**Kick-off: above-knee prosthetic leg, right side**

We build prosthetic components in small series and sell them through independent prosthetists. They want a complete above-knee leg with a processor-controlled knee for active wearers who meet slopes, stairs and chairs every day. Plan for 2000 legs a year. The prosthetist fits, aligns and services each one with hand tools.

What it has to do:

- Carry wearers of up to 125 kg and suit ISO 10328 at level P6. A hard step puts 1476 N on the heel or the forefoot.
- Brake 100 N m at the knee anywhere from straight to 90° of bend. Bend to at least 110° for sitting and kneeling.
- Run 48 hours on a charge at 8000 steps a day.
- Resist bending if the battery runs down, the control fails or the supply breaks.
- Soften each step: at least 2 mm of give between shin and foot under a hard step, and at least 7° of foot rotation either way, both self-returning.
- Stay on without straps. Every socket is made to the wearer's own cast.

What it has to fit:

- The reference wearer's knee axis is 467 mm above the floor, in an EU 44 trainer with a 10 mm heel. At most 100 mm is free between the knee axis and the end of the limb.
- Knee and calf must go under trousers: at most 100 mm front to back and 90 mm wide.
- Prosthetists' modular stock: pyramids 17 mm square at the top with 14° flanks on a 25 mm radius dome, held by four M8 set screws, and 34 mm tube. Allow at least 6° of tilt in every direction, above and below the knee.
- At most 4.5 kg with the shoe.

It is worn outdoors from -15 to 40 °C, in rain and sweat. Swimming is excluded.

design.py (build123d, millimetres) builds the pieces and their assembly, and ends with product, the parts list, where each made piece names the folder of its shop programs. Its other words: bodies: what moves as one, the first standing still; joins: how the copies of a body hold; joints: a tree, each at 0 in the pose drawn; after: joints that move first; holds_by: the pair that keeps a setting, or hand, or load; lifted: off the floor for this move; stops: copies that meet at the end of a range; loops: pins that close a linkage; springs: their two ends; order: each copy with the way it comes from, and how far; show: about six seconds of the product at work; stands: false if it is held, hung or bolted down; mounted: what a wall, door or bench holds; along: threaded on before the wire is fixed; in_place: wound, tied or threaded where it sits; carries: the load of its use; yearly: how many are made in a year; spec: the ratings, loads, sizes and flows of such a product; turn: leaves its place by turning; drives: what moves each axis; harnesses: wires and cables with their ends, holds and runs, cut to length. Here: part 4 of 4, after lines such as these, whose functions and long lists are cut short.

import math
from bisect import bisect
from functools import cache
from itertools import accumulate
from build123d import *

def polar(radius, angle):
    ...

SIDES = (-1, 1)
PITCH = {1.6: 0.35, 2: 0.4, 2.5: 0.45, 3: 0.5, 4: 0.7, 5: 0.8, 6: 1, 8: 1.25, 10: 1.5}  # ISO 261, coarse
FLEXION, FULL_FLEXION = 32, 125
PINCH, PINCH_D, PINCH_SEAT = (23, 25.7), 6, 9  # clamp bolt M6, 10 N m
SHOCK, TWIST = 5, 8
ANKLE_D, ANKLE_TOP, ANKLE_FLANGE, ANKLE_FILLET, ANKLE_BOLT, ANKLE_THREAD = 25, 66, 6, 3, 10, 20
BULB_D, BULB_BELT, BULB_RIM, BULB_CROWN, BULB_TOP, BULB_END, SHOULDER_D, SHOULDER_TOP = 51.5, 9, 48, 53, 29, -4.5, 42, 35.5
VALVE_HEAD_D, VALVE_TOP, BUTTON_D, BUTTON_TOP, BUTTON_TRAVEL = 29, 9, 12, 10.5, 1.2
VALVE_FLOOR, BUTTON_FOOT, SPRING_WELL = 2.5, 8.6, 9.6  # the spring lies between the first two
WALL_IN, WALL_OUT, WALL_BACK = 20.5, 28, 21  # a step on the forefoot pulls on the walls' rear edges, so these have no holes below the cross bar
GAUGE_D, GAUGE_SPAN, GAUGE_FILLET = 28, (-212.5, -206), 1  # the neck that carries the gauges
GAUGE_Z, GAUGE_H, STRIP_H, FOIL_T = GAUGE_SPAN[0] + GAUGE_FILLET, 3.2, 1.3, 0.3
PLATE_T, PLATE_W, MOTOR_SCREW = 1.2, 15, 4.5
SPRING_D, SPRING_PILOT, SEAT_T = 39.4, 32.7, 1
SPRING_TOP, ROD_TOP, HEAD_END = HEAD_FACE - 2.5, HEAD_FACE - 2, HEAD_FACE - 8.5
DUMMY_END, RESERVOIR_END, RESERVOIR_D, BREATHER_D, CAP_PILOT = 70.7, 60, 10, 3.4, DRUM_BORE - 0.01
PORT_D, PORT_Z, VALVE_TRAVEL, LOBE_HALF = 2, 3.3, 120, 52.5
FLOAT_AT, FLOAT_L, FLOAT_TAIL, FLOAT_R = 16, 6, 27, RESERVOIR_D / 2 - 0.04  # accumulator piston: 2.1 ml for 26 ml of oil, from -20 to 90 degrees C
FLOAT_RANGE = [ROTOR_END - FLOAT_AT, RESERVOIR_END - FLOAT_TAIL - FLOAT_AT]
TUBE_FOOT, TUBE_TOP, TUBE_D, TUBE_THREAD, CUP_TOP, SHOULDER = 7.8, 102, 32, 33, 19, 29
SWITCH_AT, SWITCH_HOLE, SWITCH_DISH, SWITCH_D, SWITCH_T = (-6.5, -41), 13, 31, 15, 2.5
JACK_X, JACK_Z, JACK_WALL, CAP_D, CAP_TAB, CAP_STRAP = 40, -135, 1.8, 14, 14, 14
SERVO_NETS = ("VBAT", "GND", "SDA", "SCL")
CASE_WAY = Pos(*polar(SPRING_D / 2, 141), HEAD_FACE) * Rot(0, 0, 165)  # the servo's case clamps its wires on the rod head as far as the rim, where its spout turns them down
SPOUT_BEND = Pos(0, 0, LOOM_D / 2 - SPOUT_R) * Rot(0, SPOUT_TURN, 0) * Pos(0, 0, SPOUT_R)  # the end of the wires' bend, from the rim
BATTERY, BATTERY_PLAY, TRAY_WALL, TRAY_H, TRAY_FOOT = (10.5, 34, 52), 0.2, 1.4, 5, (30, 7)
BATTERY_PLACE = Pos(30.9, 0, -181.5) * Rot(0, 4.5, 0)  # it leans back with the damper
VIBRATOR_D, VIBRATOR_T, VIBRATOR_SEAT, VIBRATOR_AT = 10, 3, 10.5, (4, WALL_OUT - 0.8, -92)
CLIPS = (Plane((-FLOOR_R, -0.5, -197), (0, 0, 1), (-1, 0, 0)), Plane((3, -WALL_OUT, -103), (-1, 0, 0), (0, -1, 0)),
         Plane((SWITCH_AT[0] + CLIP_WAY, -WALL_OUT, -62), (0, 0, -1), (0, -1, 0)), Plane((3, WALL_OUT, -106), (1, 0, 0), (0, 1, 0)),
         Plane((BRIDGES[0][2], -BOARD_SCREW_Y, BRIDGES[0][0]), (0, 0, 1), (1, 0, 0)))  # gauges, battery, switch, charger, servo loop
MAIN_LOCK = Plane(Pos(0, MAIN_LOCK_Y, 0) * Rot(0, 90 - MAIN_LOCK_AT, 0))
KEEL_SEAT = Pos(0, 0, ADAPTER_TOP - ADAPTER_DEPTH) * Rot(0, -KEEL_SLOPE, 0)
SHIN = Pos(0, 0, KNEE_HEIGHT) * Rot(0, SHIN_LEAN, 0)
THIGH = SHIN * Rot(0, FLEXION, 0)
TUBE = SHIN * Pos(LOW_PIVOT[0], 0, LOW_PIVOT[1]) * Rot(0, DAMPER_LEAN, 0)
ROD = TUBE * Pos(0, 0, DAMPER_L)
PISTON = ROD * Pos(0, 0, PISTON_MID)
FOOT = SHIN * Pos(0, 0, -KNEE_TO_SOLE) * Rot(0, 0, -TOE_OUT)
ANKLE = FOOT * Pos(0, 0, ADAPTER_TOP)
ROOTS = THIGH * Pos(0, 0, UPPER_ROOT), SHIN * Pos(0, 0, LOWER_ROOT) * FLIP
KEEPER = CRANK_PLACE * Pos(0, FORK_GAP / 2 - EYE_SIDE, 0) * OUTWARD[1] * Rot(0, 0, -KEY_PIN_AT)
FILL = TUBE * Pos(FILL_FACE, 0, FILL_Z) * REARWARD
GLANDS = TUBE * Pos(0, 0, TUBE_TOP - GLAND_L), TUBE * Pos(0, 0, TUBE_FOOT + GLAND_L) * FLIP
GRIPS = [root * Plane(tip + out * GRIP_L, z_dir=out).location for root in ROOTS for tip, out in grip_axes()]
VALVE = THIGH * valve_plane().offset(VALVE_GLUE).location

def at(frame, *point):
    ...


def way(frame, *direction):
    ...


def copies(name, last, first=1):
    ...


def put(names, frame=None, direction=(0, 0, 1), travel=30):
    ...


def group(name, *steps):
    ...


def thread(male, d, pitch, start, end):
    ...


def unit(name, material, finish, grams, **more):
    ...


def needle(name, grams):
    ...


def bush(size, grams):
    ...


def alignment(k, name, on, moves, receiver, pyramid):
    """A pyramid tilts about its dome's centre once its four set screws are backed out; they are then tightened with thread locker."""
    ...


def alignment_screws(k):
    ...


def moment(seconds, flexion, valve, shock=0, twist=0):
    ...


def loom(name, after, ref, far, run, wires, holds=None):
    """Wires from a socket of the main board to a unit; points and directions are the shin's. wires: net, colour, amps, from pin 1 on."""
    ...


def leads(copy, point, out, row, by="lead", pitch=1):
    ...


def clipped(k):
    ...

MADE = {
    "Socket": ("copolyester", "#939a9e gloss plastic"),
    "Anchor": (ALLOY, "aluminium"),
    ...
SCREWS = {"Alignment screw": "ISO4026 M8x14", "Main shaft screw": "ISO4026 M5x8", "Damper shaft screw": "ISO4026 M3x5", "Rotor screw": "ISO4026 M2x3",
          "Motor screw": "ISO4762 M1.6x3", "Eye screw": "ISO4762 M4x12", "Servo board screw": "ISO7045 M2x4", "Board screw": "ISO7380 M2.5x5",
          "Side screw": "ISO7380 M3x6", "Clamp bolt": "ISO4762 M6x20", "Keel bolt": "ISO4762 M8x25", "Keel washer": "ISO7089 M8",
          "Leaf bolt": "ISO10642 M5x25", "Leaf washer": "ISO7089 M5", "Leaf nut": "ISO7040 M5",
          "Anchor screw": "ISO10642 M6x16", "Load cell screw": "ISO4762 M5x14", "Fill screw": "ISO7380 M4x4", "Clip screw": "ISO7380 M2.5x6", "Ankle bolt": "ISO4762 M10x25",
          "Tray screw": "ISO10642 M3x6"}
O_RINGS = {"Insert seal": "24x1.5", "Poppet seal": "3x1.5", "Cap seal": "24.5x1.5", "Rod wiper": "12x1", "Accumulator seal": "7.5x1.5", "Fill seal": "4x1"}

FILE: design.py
MOTOR, TRAINER = "brushless gear motor 12 x 33, 3.6 V, 0.6 A rated, 1.2 A peak, 450 rpm, planetary 64:1, Hall sensors", "trainer, right, EU 44"
CHARGE = "DC barrel socket, panel 3.5 x 1.35, M8, 12 V 1 A, sealed, with leads"
FOOT_SPRING = "prosthetic foot spring, carbon-epoxy keel and sole leaf, size 27, 125 kg, ISO 10328 P6"
SHOE = ["Outsole-1", "Midsole-1", "Shoe upper-1", "Shoe tongue-1", "Shoe collar-1", "Toe cap-1", "Shoe quarter-1", "Shoe piping-1", "Eyestay-1", *copies("Lacing", 3), "Lace bow-1"]
X, Y, Z, NEG_X, NEG_Y, NEG_Z = (1, 0, 0), (0, 1, 0), (0, 0, 1), (-1, 0, 0), (0, -1, 0), (0, 0, -1)
WEARER, STEP, OIL_BAR, RELIEF_BAR = 1230, 1476, 140, 180  # newtons of 125 kg, standing and walking; the damper's pressure under 100 N m, up to 90 degrees of flexion
UPPER_RELIEF_BAR = 60  # limits the damper's pull as the knee straightens
STANCE, CUSHION, SWING = 12, 30, 75  # valve angles

product = {
    "name": "Above-knee prosthetic leg with a processor-controlled hydraulic knee",
    "yearly": 2000,
    "pieces": {
        **{name: {"folder": name.lower().replace(" ", "_"), "material": material, "finish": finish, **({"threads": threads} if threads else {})}
           for name, (material, finish, *threads) in MADE.items()},
        **{name: {"bought": size} for name, size in SCREWS.items()},
        **{name: {"bought": f"ORING {size}", "material": "rubber NBR", "finish": "black rubber"} for name, size in O_RINGS.items()},
        "Knee bearing": needle("HK1214-2RS, 12 x 16 x 14, sealed and greased", 8),
        "Eye bearing": bush("10 x 12 x 12", 3.1),
        "Pivot bearing": bush("10 x 12 x 10", 2.6),
        "Ankle bearing": bush("25 x 28 x 15", 14),
        "Ankle pin": unit("hardened dowel pin 5 m6 x 32, steel, ISO 8734", "hardened steel, 60 HRC", "ground steel", 4.9),
        "Circlip": unit("bore circlip DIN 472 28 x 1.2, groove 29.4 x 1.3", "spring steel", "blackened steel", 1.8, flexible=True),
        "Rod seal": unit("rod seal 12 x 16.9 x 2.2, PTFE glide ring on an NBR O-ring, 400 bar", "rubber NBR", "black rubber", 0.3),
        "Piston seal": unit("piston seal 27 x 22.1 x 2.2, PTFE glide ring on an NBR O-ring, 400 bar", "rubber NBR", "black rubber", 0.6),
        "Spindle seal": unit("rotary lip seal 3 x 5.9 x 2.1, PTFE with a light stainless spring, 20 bar", "PTFE", "white plastic", 0.08),
        "Check valve": unit("press-in check valve cartridge 3 x 7, 280 bar", "stainless steel", "stainless steel", 0.3),
        "Relief valve": unit(f"press-in relief valve cartridge 3 x 7, opens at {RELIEF_BAR} bar", "stainless steel", "stainless steel", 0.3),
        "Upper relief valve": unit(f"press-in relief valve cartridge 3 x 7, opens at {UPPER_RELIEF_BAR} bar", "stainless steel", "stainless steel", 0.3),
        "Expulsion valve": unit("press-in duckbill check valve cartridge 4 x 7, for air, opens at 2 kPa", "PP", "white plastic", 0.06),
        "Stop pin": unit("hardened dowel pin 2 m6 x 6, steel, ISO 8734", "hardened steel, 60 HRC", "ground steel", 0.15),
        "Keeper dowel": unit("hardened dowel pin 2 m6 x 8, stainless steel, ISO 8734", "hardened stainless steel, 50 HRC", "ground steel", 0.2),
        "Pyramid dowel": unit("hardened dowel pin 4 m6 x 10, steel, ISO 8734", "hardened steel, 60 HRC", "ground steel", 1),
        "Keel leaf": unit(FOOT_SPRING, "carbon fibre epoxy laminate", "black plastic", 165),
        "Sole leaf": unit(FOOT_SPRING, "carbon fibre epoxy laminate", "black plastic", 111),
        "Valve motor": unit(MOTOR, "steel", "stainless steel", 17, threads=[thread(False, 1.6, PITCH[1.6], (s * MOTOR_SCREW, 0, 0), (s * MOTOR_SCREW, 0, -2.5)) for s in SIDES]),
        "Motor shaft": unit(MOTOR, "steel", "steel", 0.7),
        "Ring magnet": unit("ring magnet 16 x 12 x 2, magnetised across, neodymium", "neodymium", "nickel", 1.3),
        "Strain gauge": unit("foil strain gauge 350 ohm, grid 1.5 mm, encapsulated", "polyimide", "orange plastic", 0.02),
        "Bridge strip": unit("bondable flex terminal strip for a full gauge bridge", "polyimide", "orange plastic", 0.05),
        "Gauge potting": unit("neutral-cure silicone potting compound for strain gauges, 5.5 ml", "silicone", "grey rubber", 6),
        "Battery": unit("lithium-ion prismatic cell 103450, 3.7 V, 2.3 Ah, sleeved, with protection board, thermistor and leads", "cell in an aluminium can", "blue plastic", 40),
        "Sound membrane": unit("self-adhesive acoustic vent 8 x 0.3, porous PTFE fabric, IP67", "fabric", "black fabric", 0.02),
        "Vibrator": unit("coin vibration motor 10 x 3, 3 V 0.2 W, with leads", "steel", "steel", 1),
        "Mode switch": unit("sealed dome push switch 15 x 3.5, 12 V 50 mA, IP67, self-adhesive, with leads", "PC", "black plastic", 0.8),
        "Charge socket": unit(CHARGE, "PA6-GF30", "black plastic", 1, threads=[thread(True, 8, 0.75, -10, 0)]),
        "Charge socket nut": unit(CHARGE, "brass", "nickel", 0.6, threads=[thread(False, 8, 0.75, -2, 0)]),
        "Charge cap": unit("sealing cap with pull tab and strap, for a DC socket 3.5 x 1.35", "silicone", "black rubber", 0.6),
        "Outsole": unit(TRAINER, "rubber", "#33323c rubber", 150),
        "Midsole": unit(TRAINER, "foam", "white foam", 70),
        "Shoe upper": unit(TRAINER, "fabric", "#1d2136 fabric", 56),
        "Shoe tongue": unit(TRAINER, "fabric", "#262b45 fabric", 9),
        "Shoe collar": unit(TRAINER, "fabric", "#262b45 fabric", 5),
        "Toe cap": unit(TRAINER, "leather", "#93a5b2 fabric", 17),
        "Shoe quarter": unit(TRAINER, "leather", "#2e394a fabric", 26),
        "Eyestay": unit(TRAINER, "leather", "#93a5b2 fabric", 11),
        "Shoe piping": unit(TRAINER, "fabric", "#93a5b2 fabric", 1),
        "Lacing": unit(TRAINER, "fabric", "#1d2136 fabric", 1),
        "Lace bow": unit(TRAINER, "fabric", "#1d2136 fabric", 3),
    },
    "bodies": {
        "thigh": ["Socket-1"],
        "head": ["Knee head-1", "Pyramid-1", "Pyramid nut-1", "Pyramid dowel-1", "Main shaft-1", "Main shaft screw-1", "Damper shaft-1", *copies("Damper shaft screw", 2),
                 "Keeper dowel-1", "Magnet keeper-1", "Ring magnet-1", "Eye spacer-1"],
        "shin": ["Frame-1", *copies("Knee bearing", 2), *copies("Thrust washer", 2), *copies("Bumper", 2), "Extension bumper-1", "Load cell-1", *copies("Strain gauge", 4), "Bridge strip-1", "Gauge potting-1",
                 *copies("Pivot pin", 2), *copies("Pivot washer", 2), "Main board-1", *copies("Board screw", 5), "Battery tray-1", "Battery-1", "Battery pad-1", "Vibrator-1", "Mode switch-1",
                 "Front cover-1", "Inner cover-1", "Outer cover-1", *copies("Cable clip", 5), *copies("Clip screw", 4), *copies("Side screw", 4), "Tray screw-1",
                 "Charge socket-1", "Charge socket nut-1", "Charge cap-1", "Board lid-1", "Sound membrane-1", *copies("Load cell screw", 4)],
        "clamp": ["Tube clamp-1", "Clamp bolt-1"],
        "pylon": ["Pylon-1", "Pylon ring-1", *copies("Ankle bearing", 2)],
        **{f"set screw {n}": [f"Alignment screw-{n}"] for n in range(1, len(GRIPS) + 1)},
        "foot": ["Ankle spindle-1", "Ankle cushion-1", "Ankle pin-1", "Ankle bolt-1", "Pyramid dowel-2", "Foot adapter-1", "Keel leaf-1", "Sole leaf-1", "Foot shell-1", *SHOE,
                 *(copy for name in ("Keel bolt", "Keel washer", "Leaf bolt", "Leaf washer", "Leaf nut", "Heel wedge") for copy in copies(name, 2))],
        "cylinder": ["Cylinder-1", "Pivot ring-1", "Spring seat-1", "Extension spring-1", "Fill screw-1", "Fill seal-1",
                     *(copy for name in ("Pivot bearing", "Cylinder cap", "Circlip", "Cap seal", "Rod seal", "Rod wiper") for copy in copies(name, 2))],
        "rod": ["Piston rod-1", "Dummy rod-1", "Piston seal-1", "Spindle seal-1", "Accumulator spring-1", *copies("Check valve", 6), "Relief valve-1", "Upper relief valve-1", "Stop pin-1",
                "Rod head-1", "Motor plate-1", "Valve motor-1", "Rod eye-1", "Eye bearing-1", "Servo board-1", "Servo case-1",
                *(copy for name in ("Motor screw", "Eye screw", "Servo board screw") for copy in copies(name, 2))],
        "float": ["Accumulator piston-1", "Accumulator seal-1"],
        "rotor": ["Valve rotor-1", "Rotor screw-1", "Valve spindle-1", "Coupling-1", "Motor shaft-1"],
        "button": ["Valve button-1", "Valve poppet-1", "Poppet seal-1"],
    },
    "joins": [
        *([a + "-1", b + "-1", "glue"] for a, b in (
            ("Anchor", "Socket"), ("End pad", "Anchor"), ("Valve seat", "Socket"), ("Ring magnet", "Magnet keeper"), ("Gauge potting", "Load cell"),
            ("Bridge strip", "Load cell"), ("Coupling", "Valve spindle"), ("Battery pad", "Battery"), ("Ankle cushion", "Ankle spindle"), ("Vibrator", "Frame"), ("Mode switch", "Frame"),
            ("Servo case", "Rod eye"), ("Board lid", "Main board"), ("Sound membrane", "Board lid"))),
        *([a, b, "glue"] for a, b in (  # screwed in with a thread locker, which also seals and can be undone
            ("Pyramid nut-1", "Pyramid-1"), ("Ankle bolt-1", "Ankle spindle-1"), ("Dummy rod-1", "Piston rod-1"), ("Rod head-1", "Piston rod-1"), ("Pivot ring-1", "Cylinder-1"),
            ("Rotor screw-1", "Valve rotor-1"), ("Main shaft screw-1", "Knee head-1"), ("Valve poppet-1", "Valve button-1"),
            *((copy, piece + "-1") for screw, count, piece in (("Pivot pin", 2, "Frame"), ("Damper shaft screw", 2, "Knee head"), ("Motor screw", 2, "Valve motor"), ("Eye screw", 2, "Rod head"),
                                                               ("Keel bolt", 2, "Foot adapter"), ("Load cell screw", 4, "Load cell"), ("Anchor screw", 4, "Socket receiver"))
              for copy in copies(screw, count)))),
        *([copy, "Frame-1", "glue"] for copy in copies("Bumper", 2)),
        *([copy, "Load cell-1", "glue"] for copy in copies("Strain gauge", 4)),
        *([copy, "Sole leaf-1", "glue"] for copy in copies("Heel wedge", 2)),
        *([copy, "Frame-1", "press"] for copy in copies("Knee bearing", 2)),
        *([copy, "Pivot ring-1", "press"] for copy in copies("Pivot bearing", 2)),
        *([copy, "Piston rod-1", "press"] for copy in ("Stop pin-1", "Upper relief valve-1", *copies("Check valve", 3))),
        *([copy, "Dummy rod-1", "press"] for copy in ("Relief valve-1", *copies("Check valve", 6, 4))),
        ["Eye bearing-1", "Rod eye-1", "press"], ["Pyramid dowel-1", "Knee head-1", "press"], ["Pyramid dowel-2", "Foot adapter-1", "press"], ["Expulsion valve-1", "Valve insert-1", "press"],
        *([copy, "Pylon-1", "press"] for copy in copies("Ankle bearing", 2)),
        ["Ankle pin-1", "Ankle spindle-1", "press"], ["Keeper dowel-1", "Knee head-1", "press"], ["Extension bumper-1", "Frame-1", "press"],
        ["Charge cap-1", "Charge socket-1", "press"], ["Pylon ring-1", "Pylon-1", "press"],  # rubber, pushed on by hand
        ["Valve motor-1", "Servo board-1", "solder"],
    ],
    "joints": [
        *alignment(0, "socket alignment", "thigh", "head", "thigh", "Pyramid-1"),
        {"name": "knee", "type": "hinge", "on": "head", "moves": "shin", "at": at(SHIN), "axis": NEG_Y, "range": [-FLEXION, FULL_FLEXION - FLEXION],
         "holds_by": "hand", "lifted": True},  # the wearer's thigh swings it and the oil brakes it
        {"name": "damper pivot", "type": "hinge", "on": "shin", "moves": "cylinder", "at": at(TUBE), "axis": Y},
        {"name": "piston", "type": "slide", "on": "cylinder", "moves": "rod", "at": at(PISTON), "axis": way(ROD, *Z)},
        {"name": "valve", "type": "hinge", "on": "rod", "moves": "rotor", "at": at(PISTON), "axis": way(ROD, *NEG_Z), "range": [0, VALVE_TRAVEL]},
        {"name": "accumulator", "type": "slide", "on": "rod", "moves": "float", "at": at(PISTON, 0, 0, -FLOAT_AT), "axis": way(ROD, *NEG_Z),
         "range": FLOAT_RANGE, "holds_by": "load"},  # the oil pushes it out as it warms
        *alignment(1, "pylon alignment", "shin", "clamp", "clamp", "Load cell-1"),
        {"name": "toe-out", "type": "hinge", "on": "clamp", "moves": "pylon", "at": at(ROOTS[1], 0, 0, PINCH[1]), "axis": way(SHIN, *Z),
         "holds_by": ["Tube clamp-1", "Pylon-1"]},  # turns only while the clamp bolt is slack
        {"name": "ankle", "type": "turn-slide", "on": "pylon", "moves": "foot", "at": at(ANKLE, 0, 0, (ANKLE_FLANGE + BULB_TOP) / 2), "axis": way(ANKLE, *Z),
         "range": {"slide": [0, SHOCK], "turn": [-TWIST, TWIST]}, "lifted": True},  # the cushion is bonded to the pylon's shoulder as it is to the spindle, and returns both moves
        {"name": "air button", "type": "slide", "on": "thigh", "moves": "button", "at": at(VALVE), "axis": way(VALVE, *NEG_Z), "range": [0, BUTTON_TRAVEL]},
    ],
    "loops": [{"between": ["rod", "head"], "at": at(ROD), "axis": Y}],
    "stops": [{"joint": "knee", "at": -FLEXION, "between": ["Knee head-1", "Extension bumper-1"]},
              {"joint": "knee", "at": FULL_FLEXION - FLEXION, "between": ["Knee head-1", "Bumper-1"]},
              *({"joint": "valve", "at": end, "between": ["Valve rotor-1", "Stop pin-1"]} for end in (0, VALVE_TRAVEL)),
              {"joint": "accumulator", "at": FLOAT_RANGE[0], "between": ["Accumulator piston-1", "Valve rotor-1"]},
              {"joint": "accumulator", "at": FLOAT_RANGE[1], "between": ["Accumulator piston-1", "Dummy rod-1"]},
              *({"joint": f"ankle.{move}", "at": end, "between": ["Ankle pin-1", "Pylon-1"]} for move, ends in (("slide", (0, SHOCK)), ("turn", (-TWIST, TWIST))) for end in ends),
              {"joint": "air button", "at": 0, "between": ["Poppet seal-1", "Valve insert-1"]},
              {"joint": "air button", "at": BUTTON_TRAVEL, "between": ["Valve button-1", "Valve insert-1"]}],
    "springs": [{"copy": "Extension spring-1", "from": ["cylinder", at(TUBE, 0, 0, SHOULDER + SEAT_T)], "to": ["rod", at(ROD, 0, 0, SPRING_TOP)]},
                {"copy": "Ankle cushion-1", "from": ["foot", at(ANKLE, 0, 0, ANKLE_FLANGE)], "to": ["pylon", at(ANKLE, 0, 0, BULB_TOP)]},
                {"copy": "Accumulator spring-1", "from": ["rod", at(PISTON, 0, 0, -RESERVOIR_END)], "to": ["float", at(PISTON, 0, 0, -FLOAT_AT - FLOAT_L)]},
                {"copy": "Valve spring-1", "from": ["thigh", at(VALVE, 0, 0, VALVE_FLOOR)], "to": ["button", at(VALVE, 0, 0, BUTTON_FOOT)]}],
    "drives": [{"joint": "valve", "by": ["Valve motor-1", "Motor shaft-1"], "rated": 0.025, "peak": 0.05, "speed": 2200}],  # 76 N mm an ampere, less 0.1 A idle and 30% in the gears
    # Rails: the cell gives 3.7 V through its protection board and a 1.1 A fuse; each board makes 3.3 V, 250 mA from it; the socket brings 5 V, 0.3 A to the charger,
    # which the controller stops when the cell's thermistor reads too hot or too cold.
    # Valve motor (1.2 A at most), its Hall sensors and the knee angle sensor: on the servo board, with a DRV8311 three-phase bridge, reached by the servo loop.
    # Load cell: INA333 amplifier, by the gauge leads. Vibrator (70 mA): a MOSFET, by its leads. Mode switch: an input, by its leads.
    # Beeper, radio and motion sensor sit on the main board. A day of 8000 steps takes 0.6 Ah for boards and gauges, and 0.3 for the valve.
    # There is no stop button: before the cell is flat, and whenever the main board falls silent, the servo board parks the valve at damped bending and free straightening.
    "harnesses": [
        loom("Servo loop", "Board screw-4", "J1", {"board": "Servo board-1", "ref": "J1", "after": "Pivot pin-2"},  # it hangs in a U before the spring, and rolls as the rod moves
             [32, (-19, -6.5, -41.5), "clip", 86, (-12.5, -12.5, -71), (-10.5, 1, -79), (-7, 13, -69), "case", 27],
             zip(SERVO_NETS, ("red", "black", "white", "yellow"), (0.6, 0.6, 0.01, 0.01)),
             {**clipped(4), "case": {"by": "Servo case-1", "at": at(ROD * CASE_WAY * SPOUT_BEND, 1, 0, 0), "along": way(ROD * CASE_WAY * SPOUT_BEND, *NEG_X), "after": "Servo case-1"}}),
        loom("Gauge leads", "Board screw-4", "J5", leads("Bridge strip-1", (*polar(GAUGE_D / 2 + 0.3, 165), GAUGE_Z + GAUGE_H + STRIP_H / 2), (*polar(1, 165), 0), (*polar(1, 75), 0), "solder", 1.5),
             [67, (-23.5, 3.5, -165), "clip", 16, (-21.5, 5, -207)],
             [("+3V3", "red", 0.01), ("BRIDGE_P", "green", 0.001), ("BRIDGE_N", "white", 0.001), ("GND", "black", 0.01)], clipped(0)),
        loom("Battery leads", "Battery-1", "J2", leads("Battery-1", tuple((BATTERY_PLACE * Pos(2, -BATTERY[1] / 2, BATTERY[2] / 2 - 4)).position), NEG_Y, Z),
             [42, (-22, -23, -86), (-15, -29, -92), (-8, -29, -104), "clip", 70, (17, -29, -113), (23, -29, -122), (26, -26, -140), (30, -23, -155)],
             [("CELL", "red", 0.8), ("NTC", "yellow", 0.001), ("GND", "black", 0.8)], clipped(1)),
        loom("Switch leads", "Mode switch-1", "J3", leads("Mode switch-1", (SWITCH_AT[0], -WALL_OUT - 1, SWITCH_AT[1] - SWITCH_D / 2), NEG_Z, X),
             [37, (-22, -23, -75), (-15, -28.8, -74), (-8, -28.8, -71), "clip", 17], [("MODE", "blue", 0.001), ("GND", "black", 0.001)], clipped(2)),
        loom("Vibrator leads", "Vibrator-1", "J4", leads("Vibrator-1", tuple(Vector(VIBRATOR_AT) + (-VIBRATOR_D / 2, VIBRATOR_T - 1, 0)), NEG_X, Z),
             [31, (-22, 23, -100), (-15, 29, -97), (-8, 29.2, -93)], [("+3V3", "red", 0.07), ("SHAKE", "blue", 0.07)]),
        loom("Charge leads", "Tray screw-1", "J6", leads("Charge socket-1", (JACK_X - 6.5, 0, JACK_Z + 4), Z, X, pitch=2),
             [33, (-22, 23, -111), (-15, 28.8, -111), "clip", 57, (16, 29, -112), (23, 29, -115), (28, 22, -121), (33, 8, -125)], [("CHARGE", "red", 0.3), ("GND", "black", 0.3)], clipped(3)),
    ],
    "order": [
        group("accumulator", put("Accumulator piston"), put("Accumulator seal", ROD)),
        group("dummy rod", put("Dummy rod"), put(["Relief valve", *copies("Check valve", 6, 4)], ROD, NEG_Z, 60), put("Accumulator spring", ROD, Z, 60), put("@accumulator", ROD, Z, 50)),
        group("rotor", put("Valve rotor"), put("Valve spindle", ROD), put("Rotor screw", ROD, Y)),
        group("piston", put("Piston rod"), put(["Upper relief valve", *copies("Check valve", 3)], ROD, Z, 70), put("Stop pin", ROD, NEG_Z), put("Spindle seal", ROD, NEG_Z), put("@rotor", ROD, NEG_Z, 90),
              put("Coupling", ROD), put("@dummy rod", ROD, NEG_Z), put("Piston seal", ROD, Z, 80)),
        *(group(name, put(f"Cylinder cap-{k + 1}"), *(put(f"{seal}-{k + 1}", GLANDS[k]) for seal in ("Rod seal", "Rod wiper", "Cap seal")))
          for k, name in enumerate(("upper cap", "lower cap"))),
        group("pivot", put("Pivot ring"), put("Pivot bearing-1", SHIN, NEG_Y), put("Pivot bearing-2", SHIN, Y)),
        group("servo", put(["Valve motor", "Motor shaft"]), put("Motor plate", ROD, NEG_Z), put(copies("Motor screw", 2), ROD, NEG_Z)),
        group("eye", put("Rod eye"), put("Eye bearing", SHIN, Y)),
        group("damper", put("Cylinder"), put("@piston", ROD, Z, 110), put("@upper cap", ROD, Z, 60), put("Circlip-1", ROD, Z, 50),
              put("@lower cap", ROD, NEG_Z, 50), put("Circlip-2", ROD, NEG_Z),
              put("Fill seal", FILL), put("Fill screw", FILL),  # after it is pumped empty and filled to the port with oil, 26 ml, the accumulator's piston held as drawn
              put("@pivot", ROD, NEG_Z, 40), put("Spring seat", ROD, Z, 110), put("Extension spring", ROD, Z, 110), put("Rod head", ROD),
              put("@servo", ROD), put("@eye", ROD, Z, 50), put(copies("Eye screw", 2), ROD, Z, 60),
              put("Servo board", ROD, Y), put(copies("Servo board screw", 2), ROD, Y)),
        group("head", put("Knee head"), put("Keeper dowel", THIGH, Y), put("Pyramid dowel-1", THIGH), put("Pyramid-1", THIGH), put("Pyramid nut-1", THIGH, NEG_Z, 60)),
        group("magnet", put("Magnet keeper"), put("Ring magnet", KEEPER)),
        group("tray", put("Battery tray"), put("Charge socket", SHIN, X), put("Charge socket nut", SHIN, NEG_X), put("Charge cap", SHIN, X)),
        group("pylon", put("Pylon"), put("Ankle bearing-2", SHIN, NEG_Z, 50), put("Ankle bearing-1", SHIN, NEG_Z), put("Pylon ring", SHIN, Z, 50)),
        group("foot", put("Foot adapter"), put("Pyramid dowel-2", FOOT), put("Ankle spindle", FOOT), put("Ankle bolt", FOOT, NEG_Z, 50),
              put("Keel leaf", FOOT * KEEL_SEAT, NEG_Z), *(put(copies(name, 2), FOOT * KEEL_SEAT, NEG_Z) for name in ("Keel washer", "Keel bolt")),
              put("Sole leaf", FOOT, NEG_Z), put(copies("Leaf bolt", 2), FOOT, NEG_Z), put(copies("Leaf washer", 2), FOOT), put(copies("Leaf nut", 2), FOOT),
              put("Heel wedge-1", FOOT, NEG_Y), put("Heel wedge-2", FOOT, Y), put("Foot shell", FOOT, (-1, 0, -0.4), 300),
              put("Ankle cushion", FOOT, Z, 80), put("@pylon", FOOT, Z, 60), put("Ankle pin", FOOT, Y, 40), put("Tube clamp", SHIN), put("Clamp bolt", SHIN, NEG_Y)),
        group("air valve", put("Valve insert"), put("Expulsion valve", VALVE, NEG_Z), put("Valve spring", VALVE), put("Valve button", VALVE), put("Poppet seal", VALVE, NEG_Z),
              put("Valve poppet", VALVE, NEG_Z), put("Insert seal", VALVE, NEG_Z)),
        group("socket", put("Socket"), put("Socket receiver", THIGH, NEG_Z), put("Anchor", THIGH, Z, 300),
              put(copies("Anchor screw", 4), THIGH, Z, 300), put("End pad", THIGH, Z, 300), put("Valve seat", VALVE), put("@air valve", VALVE)),
        put("Frame"), put("Knee bearing-1", SHIN, NEG_Y), put("Knee bearing-2", SHIN, Y), put(copies("Bumper", 2), SHIN, X), put("Extension bumper", SHIN),
        put("Load cell", SHIN, NEG_Z), put(copies("Load cell screw", 4), SHIN),
        put(copies("Strain gauge", 2), SHIN, X), put(copies("Strain gauge", 4, 3), SHIN, NEG_X), put("Bridge strip", SHIN, Y),
        put("Main board", SHIN, NEG_X), put(copies("Board screw", 4), SHIN, NEG_X), put("Cable clip-5", SHIN, X, 50), put("Board screw-5", SHIN, X, 50),
        {"put": ["@damper"], "path": [[length * v for v in way(SHIN, *direction)] for direction, length in ((Z, 4), (X, 70))]}, put(copies("Pivot washer", 2), SHIN, X), put("Pivot pin-1", SHIN, NEG_Y), put("Pivot pin-2", SHIN, Y),
        put("Servo case", ROD, Z, 70), {"put": ["Gauge potting-1"], "in_place": "poured"},
        put("@head", SHIN, (-1, 0, 1.6), 70), put(copies("Thrust washer", 2), SHIN, X, 50), put("Main shaft", SHIN, Y, 80), put("Main shaft screw", THIGH * MAIN_LOCK.location, Z, 40),
        put("Eye spacer", SHIN, X), put("@magnet", KEEPER, NEG_X), put("Damper shaft", SHIN, Y, 60), put(copies("Damper shaft screw", 2), THIGH, X),
        put("Vibrator", SHIN, Y), put("Mode switch", SHIN, NEG_Y), put("@tray", SHIN, X, 40), put("Tray screw", SHIN, X), put("Battery", SHIN * BATTERY_PLACE, X), put("Battery pad", SHIN, X),
        *(put(f"{name}-{k + 1}", SHIN * place.location) for k, place in enumerate(CLIPS[:-1]) for name in ("Cable clip", "Clip screw")),
        put("Board lid", SHIN, NEG_X), put("Sound membrane", SHIN, NEG_X), put("Front cover", SHIN, NEG_X),
        put("Inner cover", SHIN, NEG_Y, 45), put(copies("Side screw", 2), SHIN, NEG_Y), put("Outer cover", SHIN, Y, 45), put(copies("Side screw", 4, 3), SHIN, Y),
        put("@foot", SHIN, NEG_Z), *alignment_screws(1), put("@socket", THIGH), *alignment_screws(0),
        put(SHOE, FOOT, (-1, 0, -0.4), 320),
    ],
    "show": [moment(0.5, 12, 0),  # the shin swings forward, and would already carry a stumble
             moment(0.4, 0, CUSHION),
             moment(0.6, 15, STANCE, 3, 5),  # knee and ankle yield under the wearer
             moment(0.2, 15, VALVE_TRAVEL),
             moment(0.6, 60, SWING),  # the heel rises
             moment(0.15, 60, 0), moment(0.8, 0, 0), moment(0.1, 0, STANCE),
             moment(1.7, 100, STANCE),  # sitting down
             moment(1, FLEXION, 0)],
    "stands": False,
    "mounted": ["Socket-1"],  # held on the thigh by suction
    "carries": [{"on": ["Sole leaf-1"], "newtons": WEARER, "way": way(SHIN, *Z)}],
    "spec": {"grams": 4000,  # an estimate: 3.65 kg of leg and the trainer
             "volts": 3.7, "run_hours": 48,
             "loads": [{"joint": "knee", "newton_metres": 100}, {"in": "Cylinder-1", "bar": RELIEF_BAR},
                       *({"on": "Sole leaf-1", "newtons": STEP, "way": way(SHIN, *Z), "at": at(FOOT, x, 0, z)} for x, z in ((34, 36), (-166, 35)))],  # heel, then forefoot
             "flows": [{"of": "oil", "bar": OIL_BAR, "in": at(PISTON, 9, 0, -16), "out": at(PISTON, 9, 0, 16), "open": {"valve": VALVE_TRAVEL}, "shut": {"valve": STANCE}, "bore": 0.7},  # shut but for the notches
                       {"of": "air", "bar": 0.3, "in": at(VALVE, 4.8, 0, -3), "out": at(VALVE, 6.5, 0, VALVE_TOP - 1),
                        "open": {"air button": BUTTON_TRAVEL}, "shut": {"air button": 0}, "bore": 0.3}]},  # the bores are the widths of ring gaps round the piston and the stem
}
